Inspection contractors need a small tracked robot that carries a lit camera into ventilation ducts, pipes and machine casings. It sends live pictures over a tether while the operator drives from outside. Each crew visits many plants, so one standard robot must suit them all. The crew does its own upkeep with hand tools, far from a workshop, and must be able to prove the seal again after opening the robot.

Ducts are dark, gritty and often hold standing water. A stuck robot is pulled out backwards. People also lean on its nose.

It plugs into the crews' existing case and 20 m tether. The connector is M12, 8 contacts, A-coded (IEC 61076-2-101), with a plug 20 mm in diameter. The case gives separate motor and logic supplies, RS-485 and a balanced video input. Its stop button must halt the tracks but leave picture and light on.

The maker is a small milling and turning shop. It cuts no gears, and this volume pays for no moulds.

| Need | Target or limit |
|---|---|
| Volume | 40 a year |
| Round ducts | from 220 mm bore |
| Length, width, height | 280 × 175 × 70 mm at most |
| Mass without tether | 3 kg at most |
| Speed | 0.1 m/s |
| Pull on dry steel | 15 N at least |
| Ground clearance | 5 mm at least |
| Clear view ahead | 80° wide at least |
| Supply | 24 V, 22 W in steady running |
| Sealing | IP67 |
| Recovery pull | 200 N |
| Load down on the nose | 200 N |
| Stop after lost commands | within 0.5 s |
| Track tension | set on site, nothing taken off |
| Track exchange on site | within 30 minutes |
| Cost to make | 4,500 euro; tooling 2,000 euro in all |

# The design

**What the duct and the tether ask**

I size the drive for a 3 kg robot. With rubber on dry steel at an assumed friction of 0.8, the tracks slip at 3 × 9.81 × 0.8 = 23.5 N. On a ledge one track may carry everything. At the belt's pitch radius of 25.5 mm that is 0.60 N·m, plus about 0.15 N·m for the belt sliding on its supports. Each track therefore needs 0.75 N·m. Turning on the spot asks less, about 11 N a track.

The 220 mm bore limits the lower outer edges, because the robot stands there on the outer edges of its tracks. Everything beyond them must stay high.

**Where two motors fit**

A 22 mm gearmotor with encoder is 56 mm long, plus a 12 mm shaft. Two in line across the robot need at least 112 mm, and the body between the tracks is 67 mm wide. Staggered, they would fill the space that the boards need. So each motor lies lengthwise inside its own track, and a bevel pair turns the drive through a right angle.

A bevel case beside a one-piece pulley would add its 28 mm to a 25 mm belt. The 30 mm track frame would grow to 53 mm, and the robot from 155 to about 201 mm wide. I split the pulley into two toothed discs instead, with the gear case standing still between them.

The motor gives 0.010 N·m at 6,000 rpm. Through 80:1, then 2:1, at 55% efficiency, that is 0.88 N·m at the pulley, and 1.58 N·m at peak. The peak puts 147 N on a bevel tooth (1.58 N·m at 10.7 mm), so I buy a stock pair with induction-hardened teeth. A current limit guards the gears.

One shaft of hardened 420 stainless runs from disc to disc in two 10 × 15 × 3 bearings, so belt tension never reaches the gearhead. Lip seals run on its ground journals. The discs sit on squares outside the seals, which keeps the torque joints out of the water barrier.

**A track without a mould**

A moulded track would break the tooling allowance. I take a stock HTD 8M timing belt, 544 mm long, with a rubber backing, and have the tread and a central groove ground to order. A ridge 11.5 mm wide on the HDPE support strips and on the idler stands 2.6 mm deep in the belt's teeth. It keeps the belt on during a turn.

**Tension from the outside only**

Slotted axle holes would need screws loosened on both sides, the inner ones with a short key between the tracks, and the axle could then shift askew. So the idler sits in a fork that slides on tongues of the rear plates, pushed by an M6 jack screw. A ball-ended driver reaches the screw through a slot in the outer plate, guided by a funnel-shaped wheel.

I set about 50 N in each run of the belt. At peak torque the runs differ by 1.58 / 0.0255 = 62 N, so the slack run still holds 19 N. Running the fork back 6.5 mm gives 13 mm of slack, and the belt comes off sideways. A squeezed O-ring keeps the screw from creeping.

**A fixed head between the track noses**

A pan-and-tilt head needs two more drives and moving seals, which the cost aim and the 22 W do not favour. The robot turns on the spot, so the head is fixed. It holds a board camera with a 100° lens and six LEDs.

Two 5 mm plates carry the head. With 200 N at its face, each plate sees 100 N × 77 mm = 7.7 N·m at its window, about 10 MPa. The body screws work harder: 100 N × 88.5 mm over a 13 mm pitch is 0.68 kN on an M4, or 78 MPa of shear.

**How it is made**

At 40 a year, housings, plates, body and shells are milled from 6061-T6 and anodised. That asks for pockets with cutter radii and bores reached from open sides. The same disc serves in four places, as do the idler rim and the support strip. Shafts, jack screws, washers and the cable tube are turned. Gears, gearmotors, bearings, seals, camera and belts are bought.

**One air space**

Head, body, motor bores and gear cases share their air, so one port in the rear wall tests the whole robot at 0.2 bar for five minutes. The usual static seal is a 1.5 mm cord in a gland 1.15 mm deep, squeezed 23%.

Motor leads pass through an 11 mm port in each body side. Camera and lamp leads pass through a sealed tube. The power board sits below, with the control board above it. The stop button opens the motor supply only, so picture and light stay on; the tracks' run-on is to be tested. The inlet fits the tether's M12 plug.

**Assembly and upkeep**

The head is built first and joined to the body with the tube and both brackets. Each track is then built as a module, belt last, and bolted on through its outer plate with four M4 screws. A cover hides these. Boards and lid follow, then the leak test.

A track exchange means lid, control board, side cover and mounting screws, sixteen in all, plus the lead's sleeve and plug. A belt is due when its tread ribs, 2.1 mm high when new, are down to 1.5 mm at their outer edges. Two screws under the head free its front shell, which slides forward between the tracks.

**Check against the brief**

- Volume, 40 a year: the processes suit it, with no moulds or castings; the machining hours are to be worked out.
- 220 mm bore: met, with 0.7 mm left for dirt when the belts are due. With a plain 1 mm edge the side covers would clear the wall by only 0.2 mm, and caked dirt or a little tread wear uses that up. So their lower outer edges have a 2.5 mm bevel. The cover screws sit above it, and the mounting screws' heads are sunk 2.8 mm into the plates behind it. The duct's axis lies 88 mm above the foot of the tracks, so the covers clear the wall by 110 − √(75² + 78.75²) = 1.25 mm, and the outer fork plates by 1.2 mm. Belts worn by 0.6 mm let the robot down by as much, which leaves 110 − √(72.1² + 82.1²) = 0.7 mm at the fork plates. Dirt caked thicker than that still rubs, and has to be scraped off.
- Size: met. 253.5 mm long with the idler fully forward, 155 mm wide, 60 mm high.
- Mass: estimated at 2.75 kg; to be weighed.
- Speed: not shown. 37.5 rpm × 160 mm is just 0.1 m/s at rated motor speed, and the tether costs voltage. The speed under running load must be worked out; if it is too low, the gearhead needs a lower ratio.
- Pull: 2.75 × 9.81 × 0.8 = 21.6 N before slip; the friction is to be tested.
- Ground clearance: met. 6.5 mm under the side plates, 8 mm under the body. Belts that are due leave 5.9 mm under the plates.
- View: about 90° clear, taken from the lens's front; it is less if the lens's pupil lies deeper, so to be tested. The track noses hide the edges of the lens's 100°.
- Supply: two motors at 6.3 W shaft power and an assumed 70% efficiency take 18 W, and the logic 2.4 W, so about 20 W; to be measured. At the current limit it briefly draws 33 W.
- IP67: to be tested.
- Recovery: met for a straight pull, 200 N / 8.8 mm² = 23 MPa in the M4 eye and 0.318 × 200 N × 5.8 mm / 4.6 mm³ = 80 MPa in its ring; 304 yields at 210. A slanting pull bends the shank. That is still to be calculated, and may call for a thicker eye. The eye sits 23 mm below the socket and clears the plug at any angle.
- Nose load: met, by the stresses above. The nose is close to the idlers, so each track's two tongues also bend under about 100 N × 65 mm, or 19 MPa in their 3.5 × 17 mm sections. 6061-T6 yields at about 240 MPa, and even soft A2 screws at about 120 in shear.
- Lost commands: the watchdog is set to 0.3 s; to be tested.
- Track tension: met, through the slot.
- Track exchange: to be timed. The control board over the motor plugs is the price of a short body; if 30 minutes don't suffice, the plugs must move.
- Cost and tooling: not costed; parts, hours and tooling must be added up before release. The stock belt, stock gears, fixed head and repeated parts serve them.

One more weak spot: only 1.5 mm of forward idler travel is left for belt stretch. It takes up 3 mm, or 0.55% of the belt. Stretch and length tolerance must be set against that; if they come to more, the tongues and stop slots have to be longer.

design.py (build123d, millimetres) builds the pieces and their assembly, and ends with product, the parts list, where each made piece names the folder of its shop programs. Its other words: bodies: what moves as one, the first standing still; joins: how the copies of a body hold; joints: a tree, each at 0 in the pose drawn; stops: copies that meet at the end of a range; couples: gears, screws, belts and cables; rolls: how it runs on the floor; cables: drawn only; order: each copy with the way it comes from, and how far; show: about six seconds of the product at work; along: threaded on before the wire is fixed; yearly: how many are made in a year; spec: the ratings, loads, sizes and flows of such a product; drives: what moves each axis; tools: tool points with their payload; tolerances: datums, sizes and fits that matter, by piece. Part 1 of 3:

FILE: design.py
"""Hazin a tethered crawler with two tracks, for visual inspection of ducts and machines.
It drives in round ducts from a bore of 220 mm, where side covers and fork plates clear the wall by 1.2 mm.

x runs forward from the rear axle. The pieces of a track are drawn in the track's own frame: X forward,
Z outward from the middle of the belt. The left track is the right one turned over about X.
"""
import math
from dataclasses import dataclass

from build123d import *


# ---- Belt and pulleys: the teeth are HTD 8M (ISO 13050, H8M)
BELT_PITCH, BELT_W = 8, 25
PULLEY_TEETH, RUN_TEETH = 20, 24
WHEELBASE = RUN_TEETH * BELT_PITCH
AXLE_Z, TRACK_Y = 30, 53.5
PULLEY_R, GAP_R, GAP_DEPTH, TIP_R = 49.56 / 2, 2.7, 3.55, 0.9  # deep enough for the standard's tooth
COG_R, COG_H = 2.58, 3.38
BELT_BACK_R, RIB_FOOT, RIB_TOP, RIB_R = 27.9, 5.6, 2.6, 1.2
GUIDE_W, GUIDE_R, GUIDE_EDGE = 11.5, 24, 0.3  # ridge on the strips and the idler: it stands 2.6 deep in the belt's teeth
GUIDE_PLAY, GUIDE_GAP = 0.5, 0.3  # beside and above the ridge

# ---- Side plates
FRAME_W, FRAME_H = 30, 39  # the blocks between the plates
PLATE_T, PLATE_R, PLATE_EDGE = 5, 23.5, 1.5
NOSE_FROM, NOSE_TO = 20, -60  # the flat across each round end, in degrees
PLATE_END, PLATE_SCREW_X, PLATE_SCREW_Y = 127, 119.5, 15.5
SLOT_X, SLOT_L, SLOT_W = 90.5, 25, 9
TONGUE_W, TONGUE_T, TONGUE_ROOT = 17, 3.5, 1.6  # stepped under the plate's face right from its root
TONGUE_END, SLIDE_PLAY = 165, 0.1
FORK_GAP, FORK_SCREW_X = 7.5, -34.5
FORK_START = PLATE_END + FORK_GAP - WHEELBASE
FORK_W, SLIDER_WAIST = FRAME_W + 2 * SLIDE_PLAY, FRAME_W - 2 * SLIDE_PLAY  # over the tension block; between the tongues
TRAVEL = (-6.5, 1.5)  # of the idler
GROOVE_END, GROOVE_R = TONGUE_END - WHEELBASE - TRAVEL[0] + 3, 3.5
STOP_D, STOP_L, STOP_DEPTH, STOP_SLOT_W = 4, 10, 7, 4.2
INNER_WINDOWS = [(25.5, (23, 31, 5)), (50, (20, 22, 5)), (103, (19, 31, 3.2))]  # lighten and drain the inner plates; the front one clears the jack wheel
OUTER_WINDOW_X, OUTER_WINDOW = 42, (40, 20, 5)  # in the plate and in the back of the cover
AXLE_HOLE_D = 11.5
DISC_RECESS, JACK_POCKET, JACK_POCKET_DEPTH = (23.5, 3.6), (12.5, 29, 3.2), 4  # room for the pulley's hub and the jack wheel
FORK_RECESS, FORK_RECESS_X, FORK_RECESS_DEPTH = (29, 37, 11), -1.5, 2.5
BOSS_H, IDLER_BOSS_D = 0.4, 10.4  # bears on the inner ring

# ---- Side cover
COVER_X0, COVER_X1, COVER_H, COVER_T, COVER_EDGE = 3.5, 75, 41.5, 4, 1
COVER_BEVEL = 2.5  # along the lower edge, for the wall of a 220 mm duct
COVER_CUT, COVER_CORNER = (8.5, 19), 2  # the lower rear corner, and the other three
COVER_SCREWS = [(10.2, 14), (16.5, -12), (68, 14), (68, -12)]  # the lower heads lie above the bevel

# ---- Static seals
CORD, SEAL_W, SEAL_DEPTH, SEAL_LAND = 1.5, 2, 1.15, 2.3
CASE_RING, PORT_RING, WINDOW_RING, TUBE_RING = 23, 13, 20, 11.5  # bores of O-rings
CAP_CORD, CAP_GROOVE = 1, (1.5, 0.78)  # the groove's width and depth
LED_RING = 7.5  # squeezed 17 to 30% by LEDs of 7.8 to 8.2
TEST_M, TEST_AT, TEST_CORD, TEST_SEAT = 5, (10.5, 24), 1, (7.6, 0.75)  # the port in the rear wall, for a leak test of the whole robot

# ---- Gearmotor
MOTOR_D, GEARHEAD_L, MOTOR_L, ENCODER_D, ENCODER_L = 22, 22, 28, 16, 6
MOTOR_X, MOTOR_PILOT_D, MOTOR_PILOT_L, MOTOR_SCREW_Y, MOTOR_SCREW_SINK, MOTOR_SCREW_SINK_D = 34, 12, 1.5, 8.5, 2.2, 4.2
SHAFT_D, SHAFT_L, SHAFT_FLAT, SHAFT_FLAT_L, SHAFT_PLAY = 4, 12, 1.5, 10, 0.02
GEARHEAD_RATIO, MOTOR_NM, MOTOR_PEAK_NM, MOTOR_RPM, EFFICIENCY = 80, 0.010, 0.018, 6000, 0.55

# ---- Bevel pair
# At the drive's peak a tooth carries 147 N: 160 MPa in its root and 870 MPa on its flank.
MODULE, PINION_TEETH, WHEEL_TEETH, GEAR_FACE, BACKLASH = 0.8, 16, 32, 4.6, 0.08
PINION_FRONT, PINION_BACK, WHEEL_FRONT, WHEEL_BACK = 9.1, 17.5, 5, 8.3  # from the apex; the front faces lie under the teeth's roots
PINION_HUB_D, PINION_BORE, PINION_PIN_D, PINION_PIN_L, PINION_PIN_X = 8.6, 5, 1.5, 8, 15.5
WHEEL_BACK_D, WHEEL_RECESS, WHEEL_EDGE = 23.6, (18.6, 0.8), 0.15

# ---- Pinion shaft and its bush
PINION_NOSE, PINION_END, PINION_PLAY = 9.5, 31.5, 0.01  # its ends, from the apex
D_SOCKET_DEPTH, D_SOCKET_LOBE_R, D_SOCKET_LOBE_Y, D_SOCKET_MOUTH = 9.9, 1.05, 1.2, 4.8
BUSH_BORE, BUSH_D, BUSH_PRESS, BUSH_FLANGE, BUSH_SINK, BUSH_EDGE = 7, 9, 0.03, (14, 1.2), 1.3, 0.2
BUSH_CLOSES, BUSH_PLAY = 0.02, 0.04  # the press closes the bore by so much at most, and the journal keeps this play after it
SNAP_WIRE, SNAP_PLAY, SNAP_GROOVE_R = 0.8, 0.15, 0.5

# ---- Drive shaft
B6700, B688 = (10, 15, 3, 12), (8, 16, 5, 10.6)  # bore, outside, width, inner ring
B6700_BALL = 1.2
BEARING_PRESS, JOURNAL_PRESS, SEAT_PLAY = 0.015, 0.005, 0.01  # the ring that turns is tight, N7 or k5; the other slides
SHIM, BEARING_SHIM_BORE = 0.2, 13  # behind each drive bearing; picked from 0.1 to 0.3, they set the mesh and take up the end play
LIP_SEAL, LIP_LEAD_IN = (10, 14, 3), (0.5, 30)  # the lead-in's length and angle
BEARING_Z, DRIVE_WAIST_D, DRIVE_COLLAR_D, DRIVE_COLLAR_L = 7.8, 11, 15, 1.5
WHEEL_SEAT_D, WHEEL_PRESS, WHEEL_LEAD = 12, 0.02, (11.8, 0.6)  # the wheel is loose on the lead, and finds its flats there
WHEEL_FLATS, WHEEL_FLAT_PLAY, FLAT_ROOT_R = 10.3, 0.02, 0.5  # alone, they bear the drive's peak with 110 MPa; their roots lie in the collar
WHEEL_SEAT_END = WHEEL_BACK - WHEEL_RECESS[1]
SEAL_Z = BEARING_Z + B6700[2] + SHIM
BOSS_END = SEAL_Z + LIP_SEAL[2]
SQUARE_Z, SQUARE_END, SQUARE, SQUARE_R, SQUARE_PLAY, DRIVE_CENTRE_D = BOSS_END + 0.3, 18, 7, 1.1, 0.03, 5.9
SQUARE_BAND = 0.012  # plus or minus, on each face of the shaft's squares and the discs', so that the discs slide on and their teeth stay in line

# ---- Gear case, its cap and the motor housing
DRUM_R, DRUM_BACK, DRUM_FACE, CASE_BOSS_D, CHAMBER_D, CHAMBER_FLOOR = 18.8, -9.2, 10.9, 18, 28, -7.5
CASE_RIM_R = 20  # covers the gap round the drum, and stands 4.3 under the belt and 1.2 under the gaps of the discs' teeth
CASE_WAIST, CASE_SCOOP_X, CASE_SCOOP_R = 24, 23.5, 4.5  # above and below the neck, where grit falls out to both sides
BAY_END, BAY_SPAN, BAY_R = 15, 11, 6
CAP_T, CAP_SPIGOT_L, CAP_PLAY, CAP_RECESS, CAP_SCREW_R, CAP_SCREW_COUNT = 1.6, 3, 0.02, (25.2, 0.9), 16.2, 3
FLANGE_X, CASE_END, FLANGE_W, FLANGE_SCREW, FLANGE_DOWEL_Y, FLANGE_DOWEL_L = 25.5, 30, 29.8, (11.7, 11.1), 16.5, 10
FLANGE_SCREW_L, FLANGE_WAY_D = 20, 6
HOUSING_X1, HOUSING_FACET, HOUSING_FACET_W, HOUSING_FACET_R = 92.5, (11.5, 4), 14, 5
MOTOR_BORE_D, MOTOR_BORE_END, ENCODER_BORE, CASE_RING_SEAT_D = 22.6, 84.5, (17, 6.5), 26.6
MOUNT_XS, MOUNT_Y, MOUNT_SINK, MOUNT_HEAD_ROOM, DOWEL_X, DOWEL_Y = (41.5, 58.5), 16, 2.8, (7.5, 4.2), 50, 16.8  # sunk so deep, the heads stay under the cover's bevel
LEAD_POCKET_X, LEAD_POCKET, LEAD_POCKET_DEPTH, PORT_X, PORT_D = 76.5, (22, 12, 5), 8, 71, 11

# ---- Drive pulley
DISC_GAP, DISC_WEB_D, DISC_WEB_T, DISC_BOSS_D, DISC_END = 0.5, 42, 1.6, 22, SQUARE_END + 0.2
DISC_RIM_Z, DISC_WEB_Z = GUIDE_W / 2 + DISC_GAP, DRUM_FACE + CAP_T + DISC_GAP
WASHER_D, WASHER_T, WASHER_BORE = 11, 1.5, 6.6

# ---- Idler
HUB_D, RIM_PRESS = 38, 0.07  # leaves a rim under the deep gaps
HUB_L, HUB_BOSS_D, HUB_BORE, HUB_RECESS_D, HUB_WEB, HUB_GROOVE_W = 29.2, 21, 13.5, 34, 4, 6
RIM_W = (BELT_W - GUIDE_W) / 2
CLOCK_PIN_R, CLOCK_PIN_L = 21, 24  # keeps the teeth of both rims in line
RIM_LEAD, RIM_LEAD_PLAY = 2.5, 0.05  # a rim turns freely on this length of its seat, and is 2 onto the pin before it grips
IDLER_AXLE_D, IDLER_PILOT, AXLE_PLAY = 10, 1, 0.01
IDLER_FLOAT = 0.1  # between each inner ring and the axle's shoulder, so that the bearings are never braced against each other

# ---- Tensioner and support strips
BLOCK_X, BLOCK_L, BLOCK_BORE, BLOCK_WEB = 114.5, 25.5, 23, 4
SLIDER_X0, SLIDER_X1, SLIDER_H, SLIDER_HOLLOW_R, SLIDER_WINDOW = -41, -20, 42, 26, (8.2, 7)
# A ball-ended 2.5 mm hexagon driver goes in through the slot of the outer plate and the jack wheel, 24 degrees off the screw's axis.
# 6.5 turns free the belt; 0.35 N m gives 50 N in each of its runs.
JACK_X, JACK_L, JACK_STEM_D, JACK_PLAY, JACK_M, JACK_RELIEF = 130, 30, 8, 0.04, 6, (4.6, 2)
JACK_SOCKET, JACK_PILOT, JACK_MOUTH = (2.55, 3.3), (2.6, 4.8), 4.4  # size and depth of the hexagon, and of the hole that takes the broach's chips
JACK_SEAT_D, JACK_PRESS, FRICTION_GAP = 6, 0.03, 1.2
COLLAR_D, COLLAR_L, THRUST_WASHER = 13, 2, (8.1, 14, 1)
JACK_WHEEL_X, JACK_WHEEL_D, JACK_WHEEL_L, JACK_WHEEL_PLAY = 96, 38, 4.5, 0.7
FUNNEL_ANGLE, FUNNEL_MOUTH, FUNNEL_THROAT, FUNNEL_WALL, FUNNEL_POINT = 24, 36, 12, 1.5, 118
COLLAR_AT = BLOCK_X + BLOCK_L + THRUST_WASHER[2] - JACK_X
JACK_SEAT_L = BLOCK_X + BLOCK_L - BLOCK_WEB - FRICTION_GAP - JACK_X
STRIP_X0, STRIP_W, STRIP_T, STRIP_LIP_H, STRIP_TOE = 26, 29.8, 1.8, 3.8, 0.8
STRIP_SCREW_XS, STRIP_SINK, STRIP_TAP = (50, PLATE_SCREW_X), 1, 5.3
STRIP_L = BLOCK_X + BLOCK_L - STRIP_X0

# ---- Body and lid
BODY_W = 2 * TRACK_Y - FRAME_W - 2 * PLATE_T
BODY_X0, BODY_X1, BODY_TOP = 3, 100, 56.5
BELLY = 8
LUG_X, LUG_W, LUG_ROOT, LUG_EDGE = -6.5, 12, 6.2, 2
LID_X0, LID_T, LID_PLAY, LID_NOTCH_R = 6.8, 5, 0.3, 1.6
LID_SEAT = BODY_TOP - LID_T
LID_SCREWS = [(14, -27), (14, 27), (93.5, -21.7), (93.5, 21.7)]
FIELD_X1, FIELD_W, FIELD_H, FIELD_R = 88, 33, 2, 3
ROOM_X, ROOM_L, ROOM_W, ROOM_R, FLOOR_Z, LEDGE_Z = 50.5, 79, 45, 12, 11, 17
WELL_L, WELL_CORNER, WELL_R = 68, (11, 11), 4.2  # room under the lower board
PEDESTAL_X, PEDESTAL, PEDESTAL_GAP, HEAT_PAD_T = 56, (12, 20), 0.8, 1  # under the motor bridges
LID_SPIGOT_H, LID_HOLLOW_DEPTH, LID_HOLLOW_WALL = 1.5, 3, 2
SIDE_POCKET_X, SIDE_POCKET, SIDE_POCKET_DEPTH = 29, (64, 19, 5), 8.5
FRONT_POCKET_Z, FRONT_POCKET, FRONT_POCKET_DEPTH = 20.5, (30, 18, 5), 7.5
SOCKET_Z, SOCKET_M, SOCKET_PITCH, SOCKET_THREAD_L = 37, 12, 1, 8
EYE_Z = 14  # at any angle it clears a plug of 20 mm
TUBE_Z, TUBE_D, TUBE_BORE, TUBE_SEAT, TUBE_PLAY, TUBE_GROOVE_AT = 38, 14, 10, 6, 0.1, 3
LINER_WALL, LINER_GRIP = 0.75, 0.1  # of the sleeves that line the wire ways

# ---- Head and its brackets
BRACKET_X0, BRACKET_X1, BRACKET_T, BRACKET_Y, BRACKET_CUT = 80.5, 138, 5, 28.2, (6.5, 9)
BRACKET_Z0, BRACKET_EDGE, BRACKET_WINDOW_AT, BRACKET_WINDOW = 14, 0.5, (31, 15), (20, 20, 5)
BRACKET_BODY_SCREWS, BRACKET_HEAD_SCREWS = [(95, 20), (95, 33)], [(128, 26), (128, 42)]
HEAD_X0, HEAD_SEAM, HEAD_X1, HEAD_Z, HEAD_W = 116, 149.5, 183.5, 34.3, 65
HEAD_UP, HEAD_DOWN, HEAD_CROWN_R, HEAD_CORNER, HEAD_NECK_CORNER, HEAD_SLOPE = 23, 22, 300, 4, 1, 2
HEAD_FLANGE_T, HEAD_FACE_W, CHEEK_ANGLE, BROW, CHIN = 5.5, 37, 15, 1, 1
HEAD_L, HEAD_REAR_L = HEAD_X1 - HEAD_SEAM, HEAD_SEAM - HEAD_X0
BROW_Z = HEAD_UP - HEAD_L * math.tan(math.radians(HEAD_SLOPE)) - BROW
HEAD_ROOM, HEAD_ROOM_DEPTH = (60, 38, 6), 24.5
SPIGOT_L, SPIGOT_PLAY, SPIGOT_GROOVE_AT, SHELL_LEAD_IN = 11.5, 0.1, 9, 0.5
RELIEF, RELIEF_L, RELIEF_ANGLE, SPIGOT_ROOT_L = 0.5, 6.5, 30, 6.3  # the seal passes the screw holes untouched
HEAD_SCREW_AT, HEAD_SCREW_Y = 4, 21.5  # from below, so that the head opens between the tracks
HOLLOW, HOLLOW_CROSS, HOLLOW_R, HOLLOW_END = (37, 23.4), (23.4, 32), 4.2, -26
HEAD_POCKET_Y, HEAD_POCKET, HEAD_POCKET_DEPTH = 17, (15, 36, 4.2), 5  # in the back wall
WINDOW, WINDOW_T, WINDOW_R, WINDOW_EDGE, WINDOW_SCREW = 33.5, 3, 4, 0.5, 12.4
WINDOW_RECESS = (6.2, 1.5)  # takes a button head flush: a cone would craze the polycarbonate
WINDOW_SLEEVE = (3.2, 4.5, WINDOW_T - WINDOW_RECESS[1])  # takes the screw's force, and leaves the window only that of its O-ring
LED_Y, LED_PITCH, LED_D, LED_H = 24.5, 11, 8, 13
LED_FLANGE, LED_BORE = (9.2, 2), 8.5  # each LED floats in its O-ring
LED_GLAND, LED_GLAND_EDGE = (LED_D + 2 * SEAL_DEPTH, LED_FLANGE[1] + SEAL_W), 0.15
CAMERA, CAMERA_HOLES, CAMERA_LIFT, LENS_D, LENS_BORE, LENS_L = 32, 28, 2, 14, 17, 18.5

# ---- Boards
PCB_T, PCB, PCB_R, PCB_HOLES, STACK_H = 1.6, (67, 43), 6, (55, 31), 16
LAMP_PCB_IN, LAMP_PCB_R, LAMP_SCREW, LAMP_SOCKET_X = 11, 4.6, (7.3, 9), 6.2
TETHER_SOCKET_AT, MOTOR_SOCKET_AT, STACK_AT = (-17.5, 0), (21.5, 6.5), (-8, 16.8)
CAMERA_SOCKET_AT, LAMP_SOCKET_AT = (17, 0), (17, 9.5)
STACK_HEADER = (20.3, 5)
# Sockets: length, thickness, depth along the plug's way
TETHER_SOCKET, MOTOR_SOCKET, CAMERA_SOCKET, LAMP_SOCKET = (17.9, 4.8, 7.6), (10.5, 3.5, 4.5), (7.5, 3.7, 6), (4.5, 3.7, 6)
PLUG_OUT, PLUG_GRIP = 1.5, 0.04

# ---- Metric screws: coarse pitch, clearance hole, ISO 10642 head, ISO 4762 head, hexagon key
PITCH = {2: 0.4, 2.5: 0.45, 3: 0.5, 4: 0.7, 5: 0.8, 6: 1}
CLEAR = {2: 2.4, 3: 3.4, 4: 4.5, 5: 5.5}
SUNK_HEAD = {2: 4.48, 3: 6.72, 4: 8.96, 5: 11.2}
CAP_HEAD = {2: 3.8, 3: 5.5, 4: 7}
KEY = {2: 1.3, 3: 2, 4: 2.5, 5: 3}
LEAD_IN = 0.3

PX, MX, PY, MY, PZ, MZ = (1, 0, 0), (-1, 0, 0), (0, 1, 0), (0, -1, 0), (0, 0, 1), (0, 0, -1)
STANDING, HANGING = (Align.CENTER, Align.CENTER, Align.MIN), (Align.CENTER, Align.CENTER, Align.MAX)
BOTH = (-1, 1)


@dataclass
class Holes:
    """One line of a hole table: the mouths lie at "at", on a face that looks along "out"."""
    name: str
    at: list
    out: tuple
    d: float
    depth: float
    kind: str = "drill"  # drill, flat (square bottom), ream, bore or tap
    through: bool = False
    mouth: float = 0  # diameter of a 90 degree countersink or lead-in
    pitch: float = 0


def tapped(name, at, out, m, depth, through=False, pitch=0):
    return Holes(name, at, out, m, depth, "tap", through, pitch=pitch or PITCH[m])


def sunk(name, at, out, m, depth):
    return Holes(name, at, out, CLEAR[m], depth, "drill", True, SUNK_HEAD[m])


def reamed(name, at, out, d, depth, through=False):
    return Holes(name, at, out, d, depth, "ream", through, d + 2 * LEAD_IN)


def cut_holes(table):
    """Cuts the holes of a table into the part that is being built."""
    for h in table:
        with Locations(*[Plane(p, z_dir=h.out) for p in h.at]):
            Cylinder(h.d / 2, h.depth, align=HANGING, mode=Mode.SUBTRACT)
            if h.kind == "tap" and not h.through:
                Cylinder((h.d - h.pitch) / 2, h.depth + 2 * h.pitch, align=HANGING, mode=Mode.SUBTRACT)
            if h.kind == "ream" and not h.through:
                Cylinder(round(h.d - 0.2, 1) / 2, h.depth + 0.5, align=HANGING, mode=Mode.SUBTRACT)
            if h.mouth:
                Cone(h.d / 2, h.mouth / 2, (h.mouth - h.d) / 2, align=HANGING, mode=Mode.SUBTRACT)


def polar(r, degrees):
    return r * math.cos(math.radians(degrees)), r * math.sin(math.radians(degrees))


def at_z(points, z):
    return [(x, y, z) for x, y in points]


def grown(shape, by):
    """Length, width and corner radius of a rounded rectangle, grown all round."""
    return shape[0] + 2 * by, shape[1] + 2 * by, shape[2] + by


def seal_groove(line):
    """The groove for a seal cord that follows a rounded rectangle."""
    with BuildSketch() as groove:
        RectangleRounded(*grown(line, SEAL_W / 2))
        RectangleRounded(*grown(line, -SEAL_W / 2), mode=Mode.SUBTRACT)
    return groove.sketch


def ring_groove(bore):
    """The face groove for an O-ring of that bore."""
    with BuildSketch() as groove:
        Circle((bore + CORD + SEAL_W) / 2)
        Circle((bore + CORD - SEAL_W) / 2, mode=Mode.SUBTRACT)
    return groove.sketch


def turned(profile):
    """The half section, for a revolve about Z, through points (diameter, z)."""
    with BuildSketch(Plane.XZ) as half:
        with BuildLine():
            Polyline(*[(d / 2, z) for d, z in profile], close=True)
        make_face()
    return half.sketch


POCKET_SEAL = grown(LEAD_POCKET, SEAL_LAND)
ROOM = (ROOM_L, ROOM_W, ROOM_R)
LID_SEAL = grown(ROOM, SEAL_LAND)
HEAD_RELIEF = grown(HEAD_ROOM, RELIEF)
SPIGOT, SPIGOT_ROOT = grown(HEAD_ROOM, -SPIGOT_PLAY / 2), grown(HEAD_RELIEF, -SPIGOT_PLAY / 2)
HEAD_SEAL = grown(HEAD_ROOM, -SEAL_DEPTH / 2)

# ======================================================================== side plates
PLATE_SCREWS = [(PLATE_SCREW_X, s * PLATE_SCREW_Y) for s in BOTH]
FORK_SCREWS = [(FORK_SCREW_X, s * PLATE_SCREW_Y) for s in BOTH]
MOUNT_SCREWS = [(x, s * MOUNT_Y) for x in MOUNT_XS for s in BOTH]
DOWELS = [(DOWEL_X, s * DOWEL_Y) for s in BOTH]
STOP_SLOT_X = WHEELBASE + FORK_SCREW_X + sum(TRAVEL) / 2
STOP_SLOT_L = TRAVEL[1] - TRAVEL[0] + STOP_D


def plate_outline(end):
    """A round nose with its flat about the origin, and straight edges to x = end."""
    way = -math.copysign(1, end)
    nose = lambda degrees: (way * polar(PLATE_R, degrees)[0], polar(PLATE_R, degrees)[1])
    with BuildSketch() as outline:
        with BuildLine():
            Polyline(nose(-90), (end, -PLATE_R), (end, PLATE_R), nose(90))
            ThreePointArc(nose(90), nose((90 + NOSE_FROM) / 2), nose(NOSE_FROM))
            Line(nose(NOSE_FROM), nose(NOSE_TO))
            ThreePointArc(nose(NOSE_TO), nose((NOSE_TO - 90) / 2), nose(-90))
        make_face()
    return outline.sketch


def rear_plate_outline():
    with BuildSketch() as outline:
        add(plate_outline(PLATE_END))
        with Locations((PLATE_END, 0)):
            Rectangle(TONGUE_END - PLATE_END, TONGUE_W, align=(Align.MIN, Align.CENTER))
        roots = [v for v in outline.vertices() if abs(abs(v.Y) - TONGUE_W / 2) < 0.01 and v.X > PLATE_END - 1]
        fillet(roots, TONGUE_ROOT)
    return outline.sketch


def rear_plate_blank():
    """What the outer and the inner rear plate share: z = 0 is the face toward the belt."""
    with BuildPart() as plate:
        extrude(plate_outline(PLATE_END), PLATE_T)
        chamfer([e for e in plate.edges().group_by(Axis.Z)[-1] if e.center().X < PLATE_END - 1], PLATE_EDGE)
        extrude(rear_plate_outline(), TONGUE_T)
        with BuildSketch():
            with Locations((STOP_SLOT_X, 0)):
                SlotOverall(STOP_SLOT_L, STOP_SLOT_W)
        extrude(amount=PLATE_T, mode=Mode.SUBTRACT)
    return plate.part


REAR_PLATE_HOLES = [
    sunk("tension block screws", at_z(PLATE_SCREWS, PLATE_T), PZ, 5, PLATE_T),
    Holes("mounting screws", at_z(MOUNT_SCREWS, PLATE_T), PZ, CLEAR[4], PLATE_T, through=True),
    Holes("end of the drive shaft", [(0, 0, PLATE_T)], PZ, AXLE_HOLE_D, PLATE_T, through=True),
    Holes("hub of the pulley", [(0, 0, 0)], MZ, *DISC_RECESS, "flat"),
    reamed("dowels", at_z(DOWELS, PLATE_T), PZ, 3.02, PLATE_T, True),
]
OUTER_PLATE_HOLES = [
    *REAR_PLATE_HOLES,
    Holes("mounting screw heads", at_z(MOUNT_SCREWS, PLATE_T), PZ, MOUNT_HEAD_ROOM[0], MOUNT_SINK, "flat"),
    tapped("cover screws", at_z(COVER_SCREWS, PLATE_T), PZ, 5, PLATE_T, True),
]


def outer_window():
    with BuildSketch() as window:
        with Locations((OUTER_WINDOW_X, 0)):
            RectangleRounded(*OUTER_WINDOW)
    return window.sketch


def jack_pocket():
    """Lets the mouth of the jack wheel up into the slot."""
    with BuildSketch() as pocket:
        with Locations((JACK_WHEEL_X - JACK_WHEEL_PLAY, 0)):
            RectangleRounded(*JACK_POCKET, align=(Align.MIN, Align.CENTER))
    return pocket.sketch


def make_outer_plate_right():
    with BuildPart() as plate:
        add(rear_plate_blank())
        with BuildSketch():
            with Locations((SLOT_X, 0)):
                SlotOverall(SLOT_L, SLOT_W)
            add(outer_window())
        extrude(amount=PLATE_T, mode=Mode.SUBTRACT)
        extrude(jack_pocket(), JACK_POCKET_DEPTH, mode=Mode.SUBTRACT)
        cut_holes(OUTER_PLATE_HOLES)
    return plate.part


def make_outer_plate_left():
    return mirror(make_outer_plate_right(), Plane.XZ)


INNER_PLATE_HOLES = [*REAR_PLATE_HOLES, Holes("wire port", [(PORT_X, 0, PLATE_T)], PZ, PORT_D, PLATE_T, through=True, mouth=PORT_D + 2 * LEAD_IN)]


def make_inner_plate_left():
    with BuildPart() as plate:
        add(rear_plate_blank())
        with BuildSketch():
            for x, window in INNER_WINDOWS:
                with Locations((x, 0)):
                    RectangleRounded(*window)
        extrude(amount=PLATE_T, mode=Mode.SUBTRACT)
        cut_holes(INNER_PLATE_HOLES)
    return plate.part


def make_inner_plate_right():
    return mirror(make_inner_plate_left(), Plane.XZ)


FORK_PLATE_HOLES = [
    sunk("slider screws", at_z(FORK_SCREWS, PLATE_T), PZ, 5, PLATE_T),
    Holes("pilot of the axle", [(0, 0, -BOSS_H)], MZ, B688[0] + 0.02, IDLER_PILOT + BOSS_H, "bore", mouth=B688[0] + 0.6),
    sunk("axle screw", [(0, 0, PLATE_T)], PZ, 5, PLATE_T + BOSS_H),
]


def fork_groove():
    """Takes the tongue of the rear plate; it runs out at the back."""
    with BuildSketch() as groove:
        with Locations((GROOVE_END, 0)):
            RectangleRounded(GROOVE_END - FORK_START + 2 * GROOVE_R, TONGUE_W + SLIDE_PLAY, GROOVE_R, align=(Align.MAX, Align.CENTER))
    return groove.sketch


def fork_recess():
    """Lightens the plate beside the idler."""
    with BuildSketch() as recess:
        with Locations((FORK_RECESS_X, 0)):
            RectangleRounded(*FORK_RECESS)
        Circle(IDLER_BOSS_D / 2, mode=Mode.SUBTRACT)
    return recess.sketch


def make_fork_plate_a():
    """Outside the right track and inside the left one. The origin is on the idler's axis."""
    with BuildPart() as plate:
        extrude(plate_outline(FORK_START), PLATE_T)
        chamfer([e for e in plate.edges().group_by(Axis.Z)[-1] if e.center().X > FORK_START + 1], PLATE_EDGE)
        extrude(fork_groove(), TONGUE_T, mode=Mode.SUBTRACT)
        extrude(fork_recess(), FORK_RECESS_DEPTH, mode=Mode.SUBTRACT)
        Cylinder(IDLER_BOSS_D / 2, BOSS_H, align=HANGING)
        cut_holes(FORK_PLATE_HOLES)
    return plate.part


def make_fork_plate_b():
    return mirror(make_fork_plate_a(), Plane.XZ)


COVER_HOLLOW = MOUNT_HEAD_ROOM[1] - MOUNT_SINK
COVER_HOLES = [sunk("cover screws", at_z(COVER_SCREWS, COVER_T), PZ, 5, COVER_T),
               Holes("mounting screw heads", at_z(MOUNT_SCREWS, 0), MZ, MOUNT_HEAD_ROOM[0], COVER_HOLLOW, "flat")]


def cover_outline():
    top = COVER_H / 2
    with BuildSketch() as outline:
        Polygon((COVER_X1, -top), (COVER_X1, top), (COVER_X0, top), (COVER_X0, COVER_CUT[1] - top), (COVER_X0 + COVER_CUT[0], -top), align=None)
        chamfer([v for v in outline.vertices() if v.Y > 0 or v.X > COVER_X1 - 1], COVER_CORNER)
    return outline.sketch


def make_side_cover_right():
    """Hides the four screws that hold the track on the body."""
    with BuildPart() as cover:
        extrude(cover_outline(), COVER_T)
        chamfer(cover.edges().group_by(Axis.Z)[-1], COVER_EDGE)
        split(bisect_by=Plane((0, -COVER_H / 2, COVER_T - COVER_BEVEL), z_dir=(0, -1, 1)), keep=Keep.BOTTOM)
        extrude(outer_window(), COVER_HOLLOW, mode=Mode.SUBTRACT)
        cut_holes(COVER_HOLES)
    return cover.part


def make_side_cover_left():
    return mirror(make_side_cover_right(), Plane.XZ)


# ======================================================================== drive
HALF_W = FRAME_W / 2
FLANGE_SCREWS = [(a * FLANGE_SCREW[0], b * FLANGE_SCREW[1]) for a in BOTH for b in BOTH]
FLANGE_DOWELS = [(s * FLANGE_DOWEL_Y, 0) for s in BOTH]
MOTOR_SCREWS = [(s * MOTOR_SCREW_Y, 0) for s in BOTH]
FLANGE_SCREW_SEAT = FLANGE_X + FLANGE_SCREW_L
FLANGE_DOWEL_OUT = (FLANGE_DOWEL_L - MOTOR_X + CASE_END) / 2


def at_x(points, x):
    return [(x, y, z) for y, z in points]


HOUSING_HOLES = [
    Holes("motor bore", [(MOTOR_X, 0, 0)], MX, MOTOR_BORE_D, MOTOR_BORE_END - MOTOR_X, "flat"),
    Holes("encoder bore", [(MOTOR_BORE_END, 0, 0)], MX, *ENCODER_BORE, "flat"),
    Holes("O-ring seat", [(MOTOR_X, 0, 0)], MX, CASE_RING_SEAT_D, SEAL_DEPTH, "flat"),
    Holes("flange screws", at_x(FLANGE_SCREWS, MOTOR_X), MX, CLEAR[3], FLANGE_SCREW_SEAT - MOTOR_X, through=True),
    Holes("ways to the flange screws", at_x(FLANGE_SCREWS, HOUSING_X1), PX, FLANGE_WAY_D, HOUSING_X1 - FLANGE_SCREW_SEAT, "flat"),
    reamed("flange dowels", at_x(FLANGE_DOWELS, MOTOR_X), MX, 3.02, FLANGE_DOWEL_OUT + 0.1),
    Holes("mounting screws", at_z(MOUNT_SCREWS, HALF_W), PZ, CLEAR[4], FRAME_W, through=True),
    *[reamed("plate dowels", at_z(DOWELS, s * HALF_W), (0, 0, s), 3, 6) for s in BOTH],
    *[tapped("strip screw", [(STRIP_SCREW_XS[0], s * FRAME_H / 2, 0)], (0, s, 0), 3, STRIP_TAP) for s in BOTH],
]


def housing_facet():
    """A ramp behind the slot of the outer plate, which leads a driver to the jack wheel; it runs out at both ends."""
    run, drop = HOUSING_FACET
    with BuildSketch(Plane((HOUSING_X1 - run / 2, 0, HALF_W - drop / 2), x_dir=(run, 0, -drop), z_dir=(drop, 0, run))) as facet:
        RectangleRounded(run + HOUSING_FACET_W, HOUSING_FACET_W, HOUSING_FACET_R)
    return facet.sketch


def make_motor_housing():
    with BuildPart() as housing:
        with Locations((MOTOR_X, 0, 0)):
            Box(HOUSING_X1 - MOTOR_X, FRAME_H, FRAME_W, align=(Align.MIN, Align.CENTER, Align.CENTER))
        extrude(housing_facet(), HALF_W, mode=Mode.SUBTRACT)
        with BuildSketch(Plane.XY.offset(-HALF_W)):
            with Locations((LEAD_POCKET_X, 0)):
                RectangleRounded(*LEAD_POCKET)
        extrude(amount=LEAD_POCKET_DEPTH, mode=Mode.SUBTRACT)
        extrude(Pos(LEAD_POCKET_X, 0, -HALF_W) * seal_groove(POCKET_SEAL), SEAL_DEPTH, mode=Mode.SUBTRACT)
        cut_holes(HOUSING_HOLES)
    return housing.part


MOTOR_FLANGE_T = MOTOR_X - CASE_END
MOTOR_FLANGE_HOLES = [
    Holes("gearhead pilot", [(MOTOR_X, 0, 0)], PX, MOTOR_PILOT_D + 0.02, MOTOR_FLANGE_T, "ream", True, MOTOR_PILOT_D + 2 * LEAD_IN),
    Holes("gearhead screws", at_x(MOTOR_SCREWS, MOTOR_X), PX, CLEAR[2], MOTOR_FLANGE_T, through=True),
    Holes("gearhead screw heads", at_x(MOTOR_SCREWS, CASE_END), MX, MOTOR_SCREW_SINK_D, MOTOR_SCREW_SINK, "flat"),
    Holes("flange screws", at_x(FLANGE_SCREWS, MOTOR_X), PX, CLEAR[3], MOTOR_FLANGE_T, through=True),
    reamed("dowels", at_x(FLANGE_DOWELS, MOTOR_X), PX, 3, MOTOR_FLANGE_T, True),
]


def make_motor_flange():
    """Carries the gearmotor between housing and gear case."""
    with BuildPart() as flange:
        with Locations((CASE_END, 0, 0)):
            Box(MOTOR_FLANGE_T, FRAME_H, FLANGE_W, align=(Align.MIN, Align.CENTER, Align.CENTER))
        cut_holes(MOTOR_FLANGE_HOLES)
    return flange.part


BEARING_SEAT_D = B6700[1] + SEAT_PLAY
CAP_SCREWS = [polar(CAP_SCREW_R, (k + 0.5) * 360 / CAP_SCREW_COUNT) for k in range(CAP_SCREW_COUNT)]
CASE_HOLES = [
    Holes("gear chamber", [(0, 0, DRUM_FACE)], PZ, CHAMBER_D, DRUM_FACE - CHAMBER_FLOOR, "bore", mouth=CHAMBER_D + 2 * LEAD_IN),
    Holes("bearing seat", [(0, 0, CHAMBER_FLOOR)], PZ, BEARING_SEAT_D, SEAL_Z + CHAMBER_FLOOR, "bore", mouth=BEARING_SEAT_D + 2 * LEAD_IN),
    Holes("lip seal seat", [(0, 0, -SEAL_Z)], PZ, LIP_SEAL[1], LIP_SEAL[2], "bore", True),
    Holes("lead-in for the lip seal", [(0, 0, -BOSS_END)], MZ, LIP_SEAL[1], LEAD_IN, mouth=LIP_SEAL[1] + 2 * LEAD_IN),
    tapped("cap screws", at_z(CAP_SCREWS, DRUM_FACE), PZ, 2, 5.2),
    Holes("flange of the bush", [(CASE_END, 0, 0)], PX, BUSH_FLANGE[0] + 0.5, BUSH_SINK, "flat"),
    reamed("pinion bush", [(CASE_END - BUSH_SINK, 0, 0)], PX, BUSH_D, CASE_END - BUSH_SINK - BAY_END, True),
    tapped("flange screws", at_x(FLANGE_SCREWS, CASE_END), PX, 3, CASE_END - FLANGE_X, True),
    reamed("flange dowels", at_x(FLANGE_DOWELS, CASE_END), PX, 3.02, FLANGE_DOWEL_OUT + 0.5),
]


def case_outline():
    """The web between the pulley's discs. It stands still, so it keeps well clear of the belt."""
    with BuildSketch() as outline:
        Circle(CASE_RIM_R)
        Rectangle(CASE_SCOOP_X, CASE_WAIST, align=(Align.MIN, Align.CENTER))
        with Locations((CASE_SCOOP_X, 0)):
            Rectangle(CASE_END - CASE_SCOOP_X, FRAME_H, align=(Align.MIN, Align.CENTER))
        fillet([v for v in outline.vertices() if abs(abs(v.Y) - CASE_WAIST / 2) < 0.01], CASE_SCOOP_R)
    return outline.sketch


def pinion_bay():
    """An undercut in the chamber's wall, for the pinion's teeth."""
    with BuildSketch() as bay:
        with Locations((BAY_END - BAY_R, 0)):
            SlotCenterToCenter(BAY_SPAN, 2 * BAY_R, rotation=90)
    return bay.sketch


def make_gear_case():
    """Holds both gears of the bevel pair, in grease. Its drum stands inside the rims of the pulley."""
    with BuildPart() as case:
        extrude(case_outline(), GUIDE_W / 2, both=True)
        with Locations((FLANGE_X, 0, 0)):
            Box(CASE_END - FLANGE_X, FRAME_H, FLANGE_W, align=(Align.MIN, Align.CENTER, Align.CENTER))
        with Locations((0, 0, DRUM_BACK)):
            Cylinder(DRUM_R, DRUM_FACE - DRUM_BACK, align=STANDING)
        Cylinder(CASE_BOSS_D / 2, BOSS_END, align=HANGING)
        extrude(pinion_bay(), -CHAMBER_FLOOR, both=True, mode=Mode.SUBTRACT)
        extrude(Plane.YZ.offset(CASE_END) * ring_groove(CASE_RING), -SEAL_DEPTH, mode=Mode.SUBTRACT)
        cut_holes(CASE_HOLES)
    return case.part


CAP_FACE, CAP_SPIGOT_Z, CAP_SPIGOT_D = DRUM_FACE + CAP_T, DRUM_FACE - CAP_SPIGOT_L, CHAMBER_D - CAP_PLAY
CAP_GROOVE_D = CHAMBER_D - 2 * CAP_GROOVE[1]
CAP_SPIGOT = [(CAP_SPIGOT_D - 2 * LEAD_IN, CAP_SPIGOT_Z), (CAP_SPIGOT_D, CAP_SPIGOT_Z + LEAD_IN), (CAP_SPIGOT_D, DRUM_FACE), (2 * DRUM_R, DRUM_FACE)]
CAP_BACK = [(CASE_BOSS_D, BOSS_END), (CASE_BOSS_D, CAP_FACE), (2 * DRUM_R, CAP_FACE)]
CAP_BORE = [(BEARING_SEAT_D + 2 * LEAD_IN, CAP_SPIGOT_Z), (BEARING_SEAT_D, CAP_SPIGOT_Z + LEAD_IN), (BEARING_SEAT_D, SEAL_Z), (LIP_SEAL[1], SEAL_Z),
            (LIP_SEAL[1], BOSS_END - LEAD_IN), (LIP_SEAL[1] + 2 * LEAD_IN, BOSS_END)]
CAP_HOLES = [sunk("screws", at_z(CAP_SCREWS, CAP_FACE), PZ, 2, CAP_T)]


def cap_recess():
    """Clears the back of the bevel wheel."""
    with BuildSketch() as recess:
        Circle(CAP_RECESS[0] / 2)
        Circle(CASE_BOSS_D / 2, mode=Mode.SUBTRACT)
    return recess.sketch


def make_gear_cap():
    """Shuts the gear case, and carries the outer bearing and lip seal."""
    with BuildPart() as cap:
        revolve(turned(CAP_SPIGOT + CAP_BACK[::-1] + CAP_BORE[::-1]), Axis.Z)
        with BuildSketch(Plane.XZ):
            with Locations((CAP_GROOVE_D / 2, DRUM_FACE)):
                Rectangle(CAP_GROOVE[0], CAP_GROOVE[0], align=(Align.MIN, Align.MAX))
        revolve(axis=Axis.Z, mode=Mode.SUBTRACT)
        extrude(Pos(0, 0, CAP_SPIGOT_Z) * cap_recess(), CAP_RECESS[1], mode=Mode.SUBTRACT)
        cut_holes(CAP_HOLES)
    return cap.part


BUSH_X = CASE_END - BUSH_SINK
BUSH_L, BUSH_SEAT_D = BUSH_X - PINION_BACK, BUSH_D + BUSH_PRESS
BUSH = [(BUSH_SEAT_D - 2 * BUSH_EDGE, BUSH_L), (BUSH_SEAT_D, BUSH_L - 3 * BUSH_EDGE), (BUSH_SEAT_D, 0), (BUSH_FLANGE[0], 0), (BUSH_FLANGE[0], -BUSH_FLANGE[1])]
BUSH_HOLE = Holes("bore", [(0, 0, BUSH_L)], PZ, BUSH_BORE, BUSH_L + BUSH_FLANGE[1], "ream", True, BUSH_BORE + 2 * BUSH_EDGE)


def make_pinion_bush():
    """Takes the pinion's side load and thrust off the gearhead. It is pressed in from outside, up to its flange at z = 0, and the motor flange shuts it in."""
    with BuildPart() as bush:
        revolve(turned([(0, BUSH_L), *BUSH, (0, -BUSH_FLANGE[1])]), Axis.Z)
        cut_holes([BUSH_HOLE])
    return bush.part


SNAP_X = BUSH_X + BUSH_FLANGE[1] + SNAP_PLAY + SNAP_WIRE / 2
SNAP_GROOVE_D, PINION_SPIGOT_D, PINION_JOURNAL_D = BUSH_BORE - SNAP_WIRE, PINION_BORE - PINION_PLAY, BUSH_BORE - BUSH_CLOSES - BUSH_PLAY
PINION_SPIGOT = [(PINION_SPIGOT_D - 2 * LEAD_IN, -PINION_NOSE), (PINION_SPIGOT_D, -PINION_NOSE - LEAD_IN), (PINION_SPIGOT_D, -PINION_BACK), (PINION_JOURNAL_D, -PINION_BACK)]
PINION_TAIL = [(PINION_JOURNAL_D - 2 * BUSH_EDGE, -PINION_END), (PINION_JOURNAL_D, BUSH_EDGE - PINION_END)]
PINION_SHAFT_HOLES = [Holes("cross pin", [(0, PINION_SPIGOT_D / 2, -PINION_PIN_X)], PY, PINION_PIN_D, PINION_SPIGOT_D, through=True)]


def d_socket():
    """For the gearhead's D shaft. Two lobes give an end mill room to cut the whole flat."""
    flat = SHAFT_FLAT + SHAFT_PLAY / 2
    with BuildSketch() as socket:
        Circle((SHAFT_D + SHAFT_PLAY) / 2)
        with Locations((flat - D_SOCKET_LOBE_R, 0)):
            Rectangle(SHAFT_D, SHAFT_D, align=(Align.MIN, Align.CENTER), mode=Mode.SUBTRACT)
            SlotCenterToCenter(2 * D_SOCKET_LOBE_Y, 2 * D_SOCKET_LOBE_R, rotation=90)
    return socket.sketch


def make_pinion_shaft():
    """Carries the pinion in the bush, and slides onto the gearhead's shaft. The origin is the apex of the gears."""
    with BuildPart() as shaft:
        revolve(turned([(0, -PINION_NOSE), *PINION_SPIGOT, *PINION_TAIL[::-1], (0, -PINION_END)]), Axis.Z)
        with Locations((0, 0, -SNAP_X)):
            Torus(SNAP_GROOVE_D / 2 + SNAP_GROOVE_R, SNAP_GROOVE_R, mode=Mode.SUBTRACT)
        extrude(Pos(0, 0, -PINION_END) * d_socket(), D_SOCKET_DEPTH, mode=Mode.SUBTRACT)
        with Locations((0, 0, -PINION_END)):
            Cone(D_SOCKET_MOUTH / 2, 0, D_SOCKET_MOUTH / 2, align=STANDING, mode=Mode.SUBTRACT)
        cut_holes(PINION_SHAFT_HOLES)
    return shaft.part


JOURNAL_D, WHEEL_SEAT, DRIVE_COLLAR_Z = B6700[0] + JOURNAL_PRESS, WHEEL_SEAT_D + WHEEL_PRESS, WHEEL_FRONT - DRIVE_COLLAR_L
JOURNAL_NOSE_D = JOURNAL_D - 2 * LIP_LEAD_IN[0] * math.tan(math.radians(LIP_LEAD_IN[1]))
JOURNAL = [(JOURNAL_NOSE_D, SQUARE_Z), (JOURNAL_D, SQUARE_Z - LIP_LEAD_IN[0])]
DRIVE_OUTER = [*JOURNAL, (JOURNAL_D, WHEEL_SEAT_END), (WHEEL_LEAD[0], WHEEL_SEAT_END), (WHEEL_SEAT, WHEEL_SEAT_END - WHEEL_LEAD[1]),
               (WHEEL_SEAT, WHEEL_FRONT), (DRIVE_COLLAR_D, WHEEL_FRONT)]
DRIVE_INNER = [*[(d, -z) for d, z in JOURNAL], (JOURNAL_D, -BEARING_Z), (DRIVE_WAIST_D, -BEARING_Z),
               (DRIVE_WAIST_D, DRIVE_COLLAR_Z - (DRIVE_COLLAR_D - DRIVE_WAIST_D) / 2), (DRIVE_COLLAR_D, DRIVE_COLLAR_Z)]
DRIVE_SHAFT_HOLES = [Holes("end screw", [(0, 0, s * SQUARE_END)], (0, 0, s), 4, 9.5, "tap", mouth=DRIVE_CENTRE_D, pitch=PITCH[4]) for s in BOTH]


def make_drive_shaft():
    """One solid piece from disc to disc. The bearings and the seals' lips sit on its hard, plunge-ground journals, and the squares lie outside the seals.
    Two flats drive it from the bevel wheel, which is shut in between the collar and the outer bearing."""
    with BuildPart() as shaft:
        with BuildSketch():
            RectangleRounded(SQUARE, SQUARE, SQUARE_R)
        extrude(amount=SQUARE_END, both=True)
        chamfer(shaft.edges().group_by(Axis.Z)[0] + shaft.edges().group_by(Axis.Z)[-1], LEAD_IN)
        revolve(turned([(0, SQUARE_Z), *DRIVE_OUTER, *DRIVE_INNER[::-1], (0, -SQUARE_Z)]), Axis.Z)
        with BuildSketch(Plane.XZ):
            with Locations(*[(s * (WHEEL_FLATS + DRIVE_COLLAR_D) / 2, WHEEL_FRONT - FLAT_ROOT_R) for s in BOTH]):
                RectangleRounded(DRIVE_COLLAR_D, SQUARE_Z, FLAT_ROOT_R, align=(Align.CENTER, Align.MIN))
        extrude(amount=DRIVE_COLLAR_D, both=True, mode=Mode.SUBTRACT)
        cut_holes(DRIVE_SHAFT_HOLES)
    return shaft.part


def pulley_outline():
    """20 teeth for an HTD 8M belt; a tooth points along X."""
    with BuildSketch() as outline:
        Circle(PULLEY_R)
        with PolarLocations(PULLEY_R - GAP_DEPTH + GAP_R, PULLEY_TEETH, 180 / PULLEY_TEETH):
            Circle(GAP_R, mode=Mode.SUBTRACT)
        fillet([v for v in outline.vertices() if abs(v.Y) > 0.01 and math.hypot(v.X, v.Y) > PULLEY_R - 0.01], TIP_R)
    return outline.sketch


DISC_SQUARE = (SQUARE + SQUARE_PLAY, SQUARE + SQUARE_PLAY, SQUARE_R)
DISC_HOLES = [
    Holes("cup", [(0, 0, DISC_RIM_Z)], MZ, 2 * (DRUM_R + DISC_GAP), DISC_WEB_Z - DISC_RIM_Z, "flat"),
    Holes("shield over the lip seal", [(0, 0, DISC_WEB_Z)], MZ, CASE_BOSS_D + 2 * DISC_GAP, SQUARE_Z - DISC_WEB_Z, "flat"),
]


def make_drive_disc():
    """Half of a drive pulley, clamped against the shaft's shoulder. Its cup and the gear case make a labyrinth before the lip seal."""
    with BuildPart() as disc:
        extrude(Pos(0, 0, DISC_RIM_Z) * pulley_outline(), BELT_W / 2 - DISC_RIM_Z)
        with Locations((0, 0, BELT_W / 2)):
            Cylinder(DISC_WEB_D / 2, DISC_WEB_Z + DISC_WEB_T - BELT_W / 2, align=STANDING)
            Cylinder(DISC_BOSS_D / 2, DISC_END - BELT_W / 2, align=STANDING)
        cut_holes(DISC_HOLES)
        with BuildSketch():
            RectangleRounded(*DISC_SQUARE)
        extrude(amount=DISC_END, mode=Mode.SUBTRACT)
    return disc.part


def make_end_washer():
    """A countersunk screw draws it onto the hub of a drive disc."""
    with BuildPart() as washer:
        Cylinder(WASHER_D / 2, WASHER_T, align=STANDING)
        cut_holes([Holes("screw", [(0, 0, WASHER_T)], PZ, WASHER_BORE, WASHER_T, through=True, mouth=SUNK_HEAD[4])])
    return washer.part


# ======================================================================== idler and tensioner
CLOCK_PIN = (-CLOCK_PIN_R, 0)

RIM_HOLES = [
    Holes("seat on the hub", [(0, 0, 0)], MZ, HUB_D, RIM_W, "bore", True, HUB_D + 2 * LEAD_IN),
    Holes("clocking pin", [(*CLOCK_PIN, 0)], MZ, 2.1, RIM_W, through=True, mouth=2.5),
]


def make_idler_rim():
    """z = 0 lies against the hub's guide ridge."""
    with BuildPart() as rim:
        extrude(pulley_outline(), RIM_W)
        cut_holes(RIM_HOLES)
    return rim.part


HUB_SEAT_D, HUB_LEAD_D, HUB_SEAT_END = HUB_D + RIM_PRESS, HUB_D - RIM_LEAD_PLAY, BELT_W / 2 - RIM_LEAD
HUB_OUTSIDE = [(HUB_BOSS_D - 2 * LEAD_IN, HUB_L / 2), (HUB_BOSS_D, HUB_L / 2 - LEAD_IN), (HUB_BOSS_D, BELT_W / 2),
               (HUB_LEAD_D - 2 * LEAD_IN, BELT_W / 2), (HUB_LEAD_D, BELT_W / 2 - LEAD_IN), (HUB_LEAD_D, HUB_SEAT_END + LEAD_IN), (HUB_SEAT_D, HUB_SEAT_END),
               (HUB_SEAT_D, GUIDE_W / 2), (2 * (GUIDE_R - GUIDE_EDGE), GUIDE_W / 2), (2 * GUIDE_R, GUIDE_W / 2 - GUIDE_EDGE)]
HUB_BEARING_D = B688[1] - BEARING_PRESS
HUB_INSIDE = [(HUB_BEARING_D + 2 * LEAD_IN, HUB_L / 2), (HUB_BEARING_D, HUB_L / 2 - LEAD_IN), (HUB_BEARING_D, HUB_L / 2 - B688[2]), (HUB_BORE, HUB_L / 2 - B688[2])]
HUB_HOLES = [Holes("clocking pin", [(*CLOCK_PIN, GUIDE_W / 2)], PZ, 2, GUIDE_W, "ream", True)]


def hub_recess():
    with BuildSketch() as recess:
        Circle(HUB_RECESS_D / 2)
        Circle(HUB_BOSS_D / 2, mode=Mode.SUBTRACT)
    return recess.sketch


def make_idler_hub():
    """The groove in its guide ridge lets grit out from under the belt."""
    half = HUB_INSIDE[::-1] + HUB_OUTSIDE + [(2 * GUIDE_R, HUB_GROOVE_W / 2), (HUB_D, HUB_GROOVE_W / 2)]
    with BuildPart() as hub:
        revolve(turned(half + [(d, -z) for d, z in half[::-1]]), Axis.Z)
        for s in BOTH:
            extrude(Pos(0, 0, s * HUB_WEB / 2) * hub_recess(), s * BELT_W, mode=Mode.SUBTRACT)
        cut_holes(HUB_HOLES)
    return hub.part


IDLER_AXLE_END = FORK_W / 2 + IDLER_PILOT
IDLER_SEAT_D, IDLER_SHOULDER = B688[0] - AXLE_PLAY, HUB_L / 2 - B688[2] - IDLER_FLOAT
IDLER_AXLE = [(IDLER_SEAT_D - 2 * LEAD_IN, IDLER_AXLE_END), (IDLER_SEAT_D, IDLER_AXLE_END - LEAD_IN),
              (IDLER_SEAT_D, IDLER_SHOULDER), (IDLER_AXLE_D, IDLER_SHOULDER)]
IDLER_AXLE_HOLES = [tapped("end screw", [(0, 0, s * IDLER_AXLE_END)], (0, 0, s), 5, 9.5) for s in BOTH]


def make_idler_axle():
    half = [(0, IDLER_AXLE_END), *IDLER_AXLE]
    with BuildPart() as axle:
        revolve(turned(half + [(d, -z) for d, z in half[::-1]]), Axis.Z)
        cut_holes(IDLER_AXLE_HOLES)
    return axle.part


SLIDER_HOLES = [
    *[tapped("fork plate screws", at_z(FORK_SCREWS, s * FORK_W / 2), (0, 0, s), 5, 8.5) for s in BOTH],
    *[reamed("stop pin", [(FORK_SCREW_X, 0, s * SLIDER_WAIST / 2)], (0, 0, s), STOP_D, STOP_DEPTH) for s in BOTH],
    Holes("lightening", [(FORK_SCREW_X + 1, s * SLIDER_WINDOW[0], FORK_W / 2) for s in BOTH], PZ, SLIDER_WINDOW[1], FORK_W, through=True),
    tapped("jack screw", [(SLIDER_X0, 0, 0)], MX, JACK_M, -SLIDER_X0 - SLIDER_HOLLOW_R + 0.5, True),
]


def slider_outline():
    with BuildSketch() as outline:
        with Locations((SLIDER_X0, 0)):
            Rectangle(SLIDER_X1 - SLIDER_X0, SLIDER_H, align=(Align.MIN, Align.CENTER))
        chamfer(outline.vertices(), 1)
        Circle(SLIDER_HOLLOW_R, mode=Mode.SUBTRACT)
    return outline.sketch


def slider_channel():
    """The way of a tongue; it runs out at both ends."""
    with BuildSketch() as channel:
        with Locations(((SLIDER_X0 + SLIDER_X1) / 2, 0)):
            RectangleRounded(SLIDER_X1 - SLIDER_X0 + 4 * GROOVE_R, TONGUE_W + 4 * SLIDE_PLAY, GROOVE_R)
    return channel.sketch


def make_slider():
    """The back of the idler's fork, and the nut of the jack screw. The origin is on the idler's axis."""
    with BuildPart() as slider:
        extrude(slider_outline(), FORK_W / 2, both=True)
        for s in BOTH:
            extrude(Pos(0, 0, s * SLIDER_WAIST / 2) * slider_channel(), s * PLATE_T, mode=Mode.SUBTRACT)
        cut_holes(SLIDER_HOLES)
    return slider.part


BLOCK_SCREW_X = PLATE_SCREW_X - BLOCK_X
BLOCK_HOLES = [
    *[tapped("plate screws", [(BLOCK_SCREW_X, y, s * HALF_W) for _, y in PLATE_SCREWS], (0, 0, s), 5, 8.5) for s in BOTH],
    Holes("room for the jack wheel", [(0, 0, 0)], MX, BLOCK_BORE, BLOCK_L - BLOCK_WEB, "flat", mouth=BLOCK_BORE + 1),
    reamed("jack screw", [(BLOCK_L, 0, 0)], PX, JACK_STEM_D, BLOCK_WEB, True),
    *[tapped("strip screw", [(BLOCK_SCREW_X, s * FRAME_H / 2, 0)], (0, s, 0), 3, STRIP_TAP) for s in BOTH],
]


def make_tension_block():
    """Ties the rear plates together and takes the jack screw's thrust. x = 0 is its rear face."""
    with BuildPart() as block:
        Box(BLOCK_L, FRAME_H, FRAME_W, align=(Align.MIN, Align.CENTER, Align.CENTER))
        cut_holes(BLOCK_HOLES)
    return block.part


STEM_D, JACK_SEAT = JACK_STEM_D - JACK_PLAY, JACK_SEAT_D + JACK_PRESS
JACK_STEM = [(JACK_SEAT - LEAD_IN, 0), (JACK_SEAT, 2 * LEAD_IN), (JACK_SEAT, JACK_SEAT_L), (STEM_D - LEAD_IN, JACK_SEAT_L), (STEM_D, JACK_SEAT_L + LEAD_IN),
             (STEM_D, COLLAR_AT), (COLLAR_D, COLLAR_AT), (COLLAR_D, COLLAR_AT + COLLAR_L)]
JACK_THREAD_FROM = COLLAR_AT + COLLAR_L + JACK_RELIEF[1]
JACK_NOSE = [(JACK_RELIEF[0], COLLAR_AT + COLLAR_L), (JACK_RELIEF[0], JACK_THREAD_FROM), (JACK_M, JACK_THREAD_FROM), (JACK_M, JACK_L - 0.7), (JACK_M - 1.4, JACK_L)]


def make_jack_screw():
    """z = 0 is the end with the hexagon socket. Its collar bears on the thrust washer."""
    with BuildPart() as screw:
        revolve(turned([(0, 0), *JACK_STEM, *JACK_NOSE, (0, JACK_L)]), Axis.Z)
        cut_holes([Holes("pilot", [(0, 0, 0)], MZ, *JACK_PILOT, mouth=JACK_MOUTH)])
        with BuildSketch():
            RegularPolygon(JACK_SOCKET[0] / 2, 6, major_radius=False)
        extrude(amount=JACK_SOCKET[1], mode=Mode.SUBTRACT)
    return screw.part


FUNNEL_TAPER, FUNNEL_FLOOR = 2 * math.tan(math.radians(FUNNEL_ANGLE)), JACK_X - JACK_WHEEL_X
FUNNEL_L, JACK_HUB_D, JACK_HUB_END = (FUNNEL_MOUTH - FUNNEL_THROAT) / FUNNEL_TAPER, FUNNEL_THROAT + 2 * FUNNEL_WALL, FUNNEL_FLOOR + JACK_SEAT_L
THROAT_END = FUNNEL_FLOOR - (FUNNEL_THROAT - JACK_SEAT_D) / 2 / math.tan(math.radians(FUNNEL_POINT / 2))
FUNNEL = [(FUNNEL_MOUTH, 0), (FUNNEL_THROAT, FUNNEL_L), (FUNNEL_THROAT, THROAT_END), (JACK_SEAT_D, FUNNEL_FLOOR)]
JACK_WHEEL = [(JACK_HUB_D - 2 * LEAD_IN, JACK_HUB_END), (JACK_HUB_D, JACK_HUB_END - LEAD_IN), (JACK_HUB_D, FUNNEL_L),
              (FUNNEL_MOUTH + 2 * FUNNEL_WALL - FUNNEL_TAPER * JACK_WHEEL_L, JACK_WHEEL_L), (JACK_WHEEL_D, JACK_WHEEL_L), (JACK_WHEEL_D, 0)]
JACK_WHEEL_BORE = reamed("bore", [(0, 0, JACK_HUB_END)], PZ, JACK_SEAT_D, JACK_SEAT_L, True)


def make_jack_wheel():
    """A funnel, pressed on the jack screw: its mouth stands in the slot of the outer plate and leads the driver into the screw's socket.
    Its hub squeezes the friction ring."""
    with BuildPart() as wheel:
        revolve(turned([(0, JACK_HUB_END), *JACK_WHEEL, *FUNNEL, (0, FUNNEL_FLOOR)]), Axis.Z)
        cut_holes([JACK_WHEEL_BORE])
    return wheel.part


RIDGE_TOP = GUIDE_R - FRAME_H / 2
STRIP_RAMP, STRIP_SEAT = RIDGE_TOP - STRIP_TOE, RIDGE_TOP - STRIP_SINK
STRIP_SCREWS = [(x - STRIP_X0, 0) for x in STRIP_SCREW_XS]
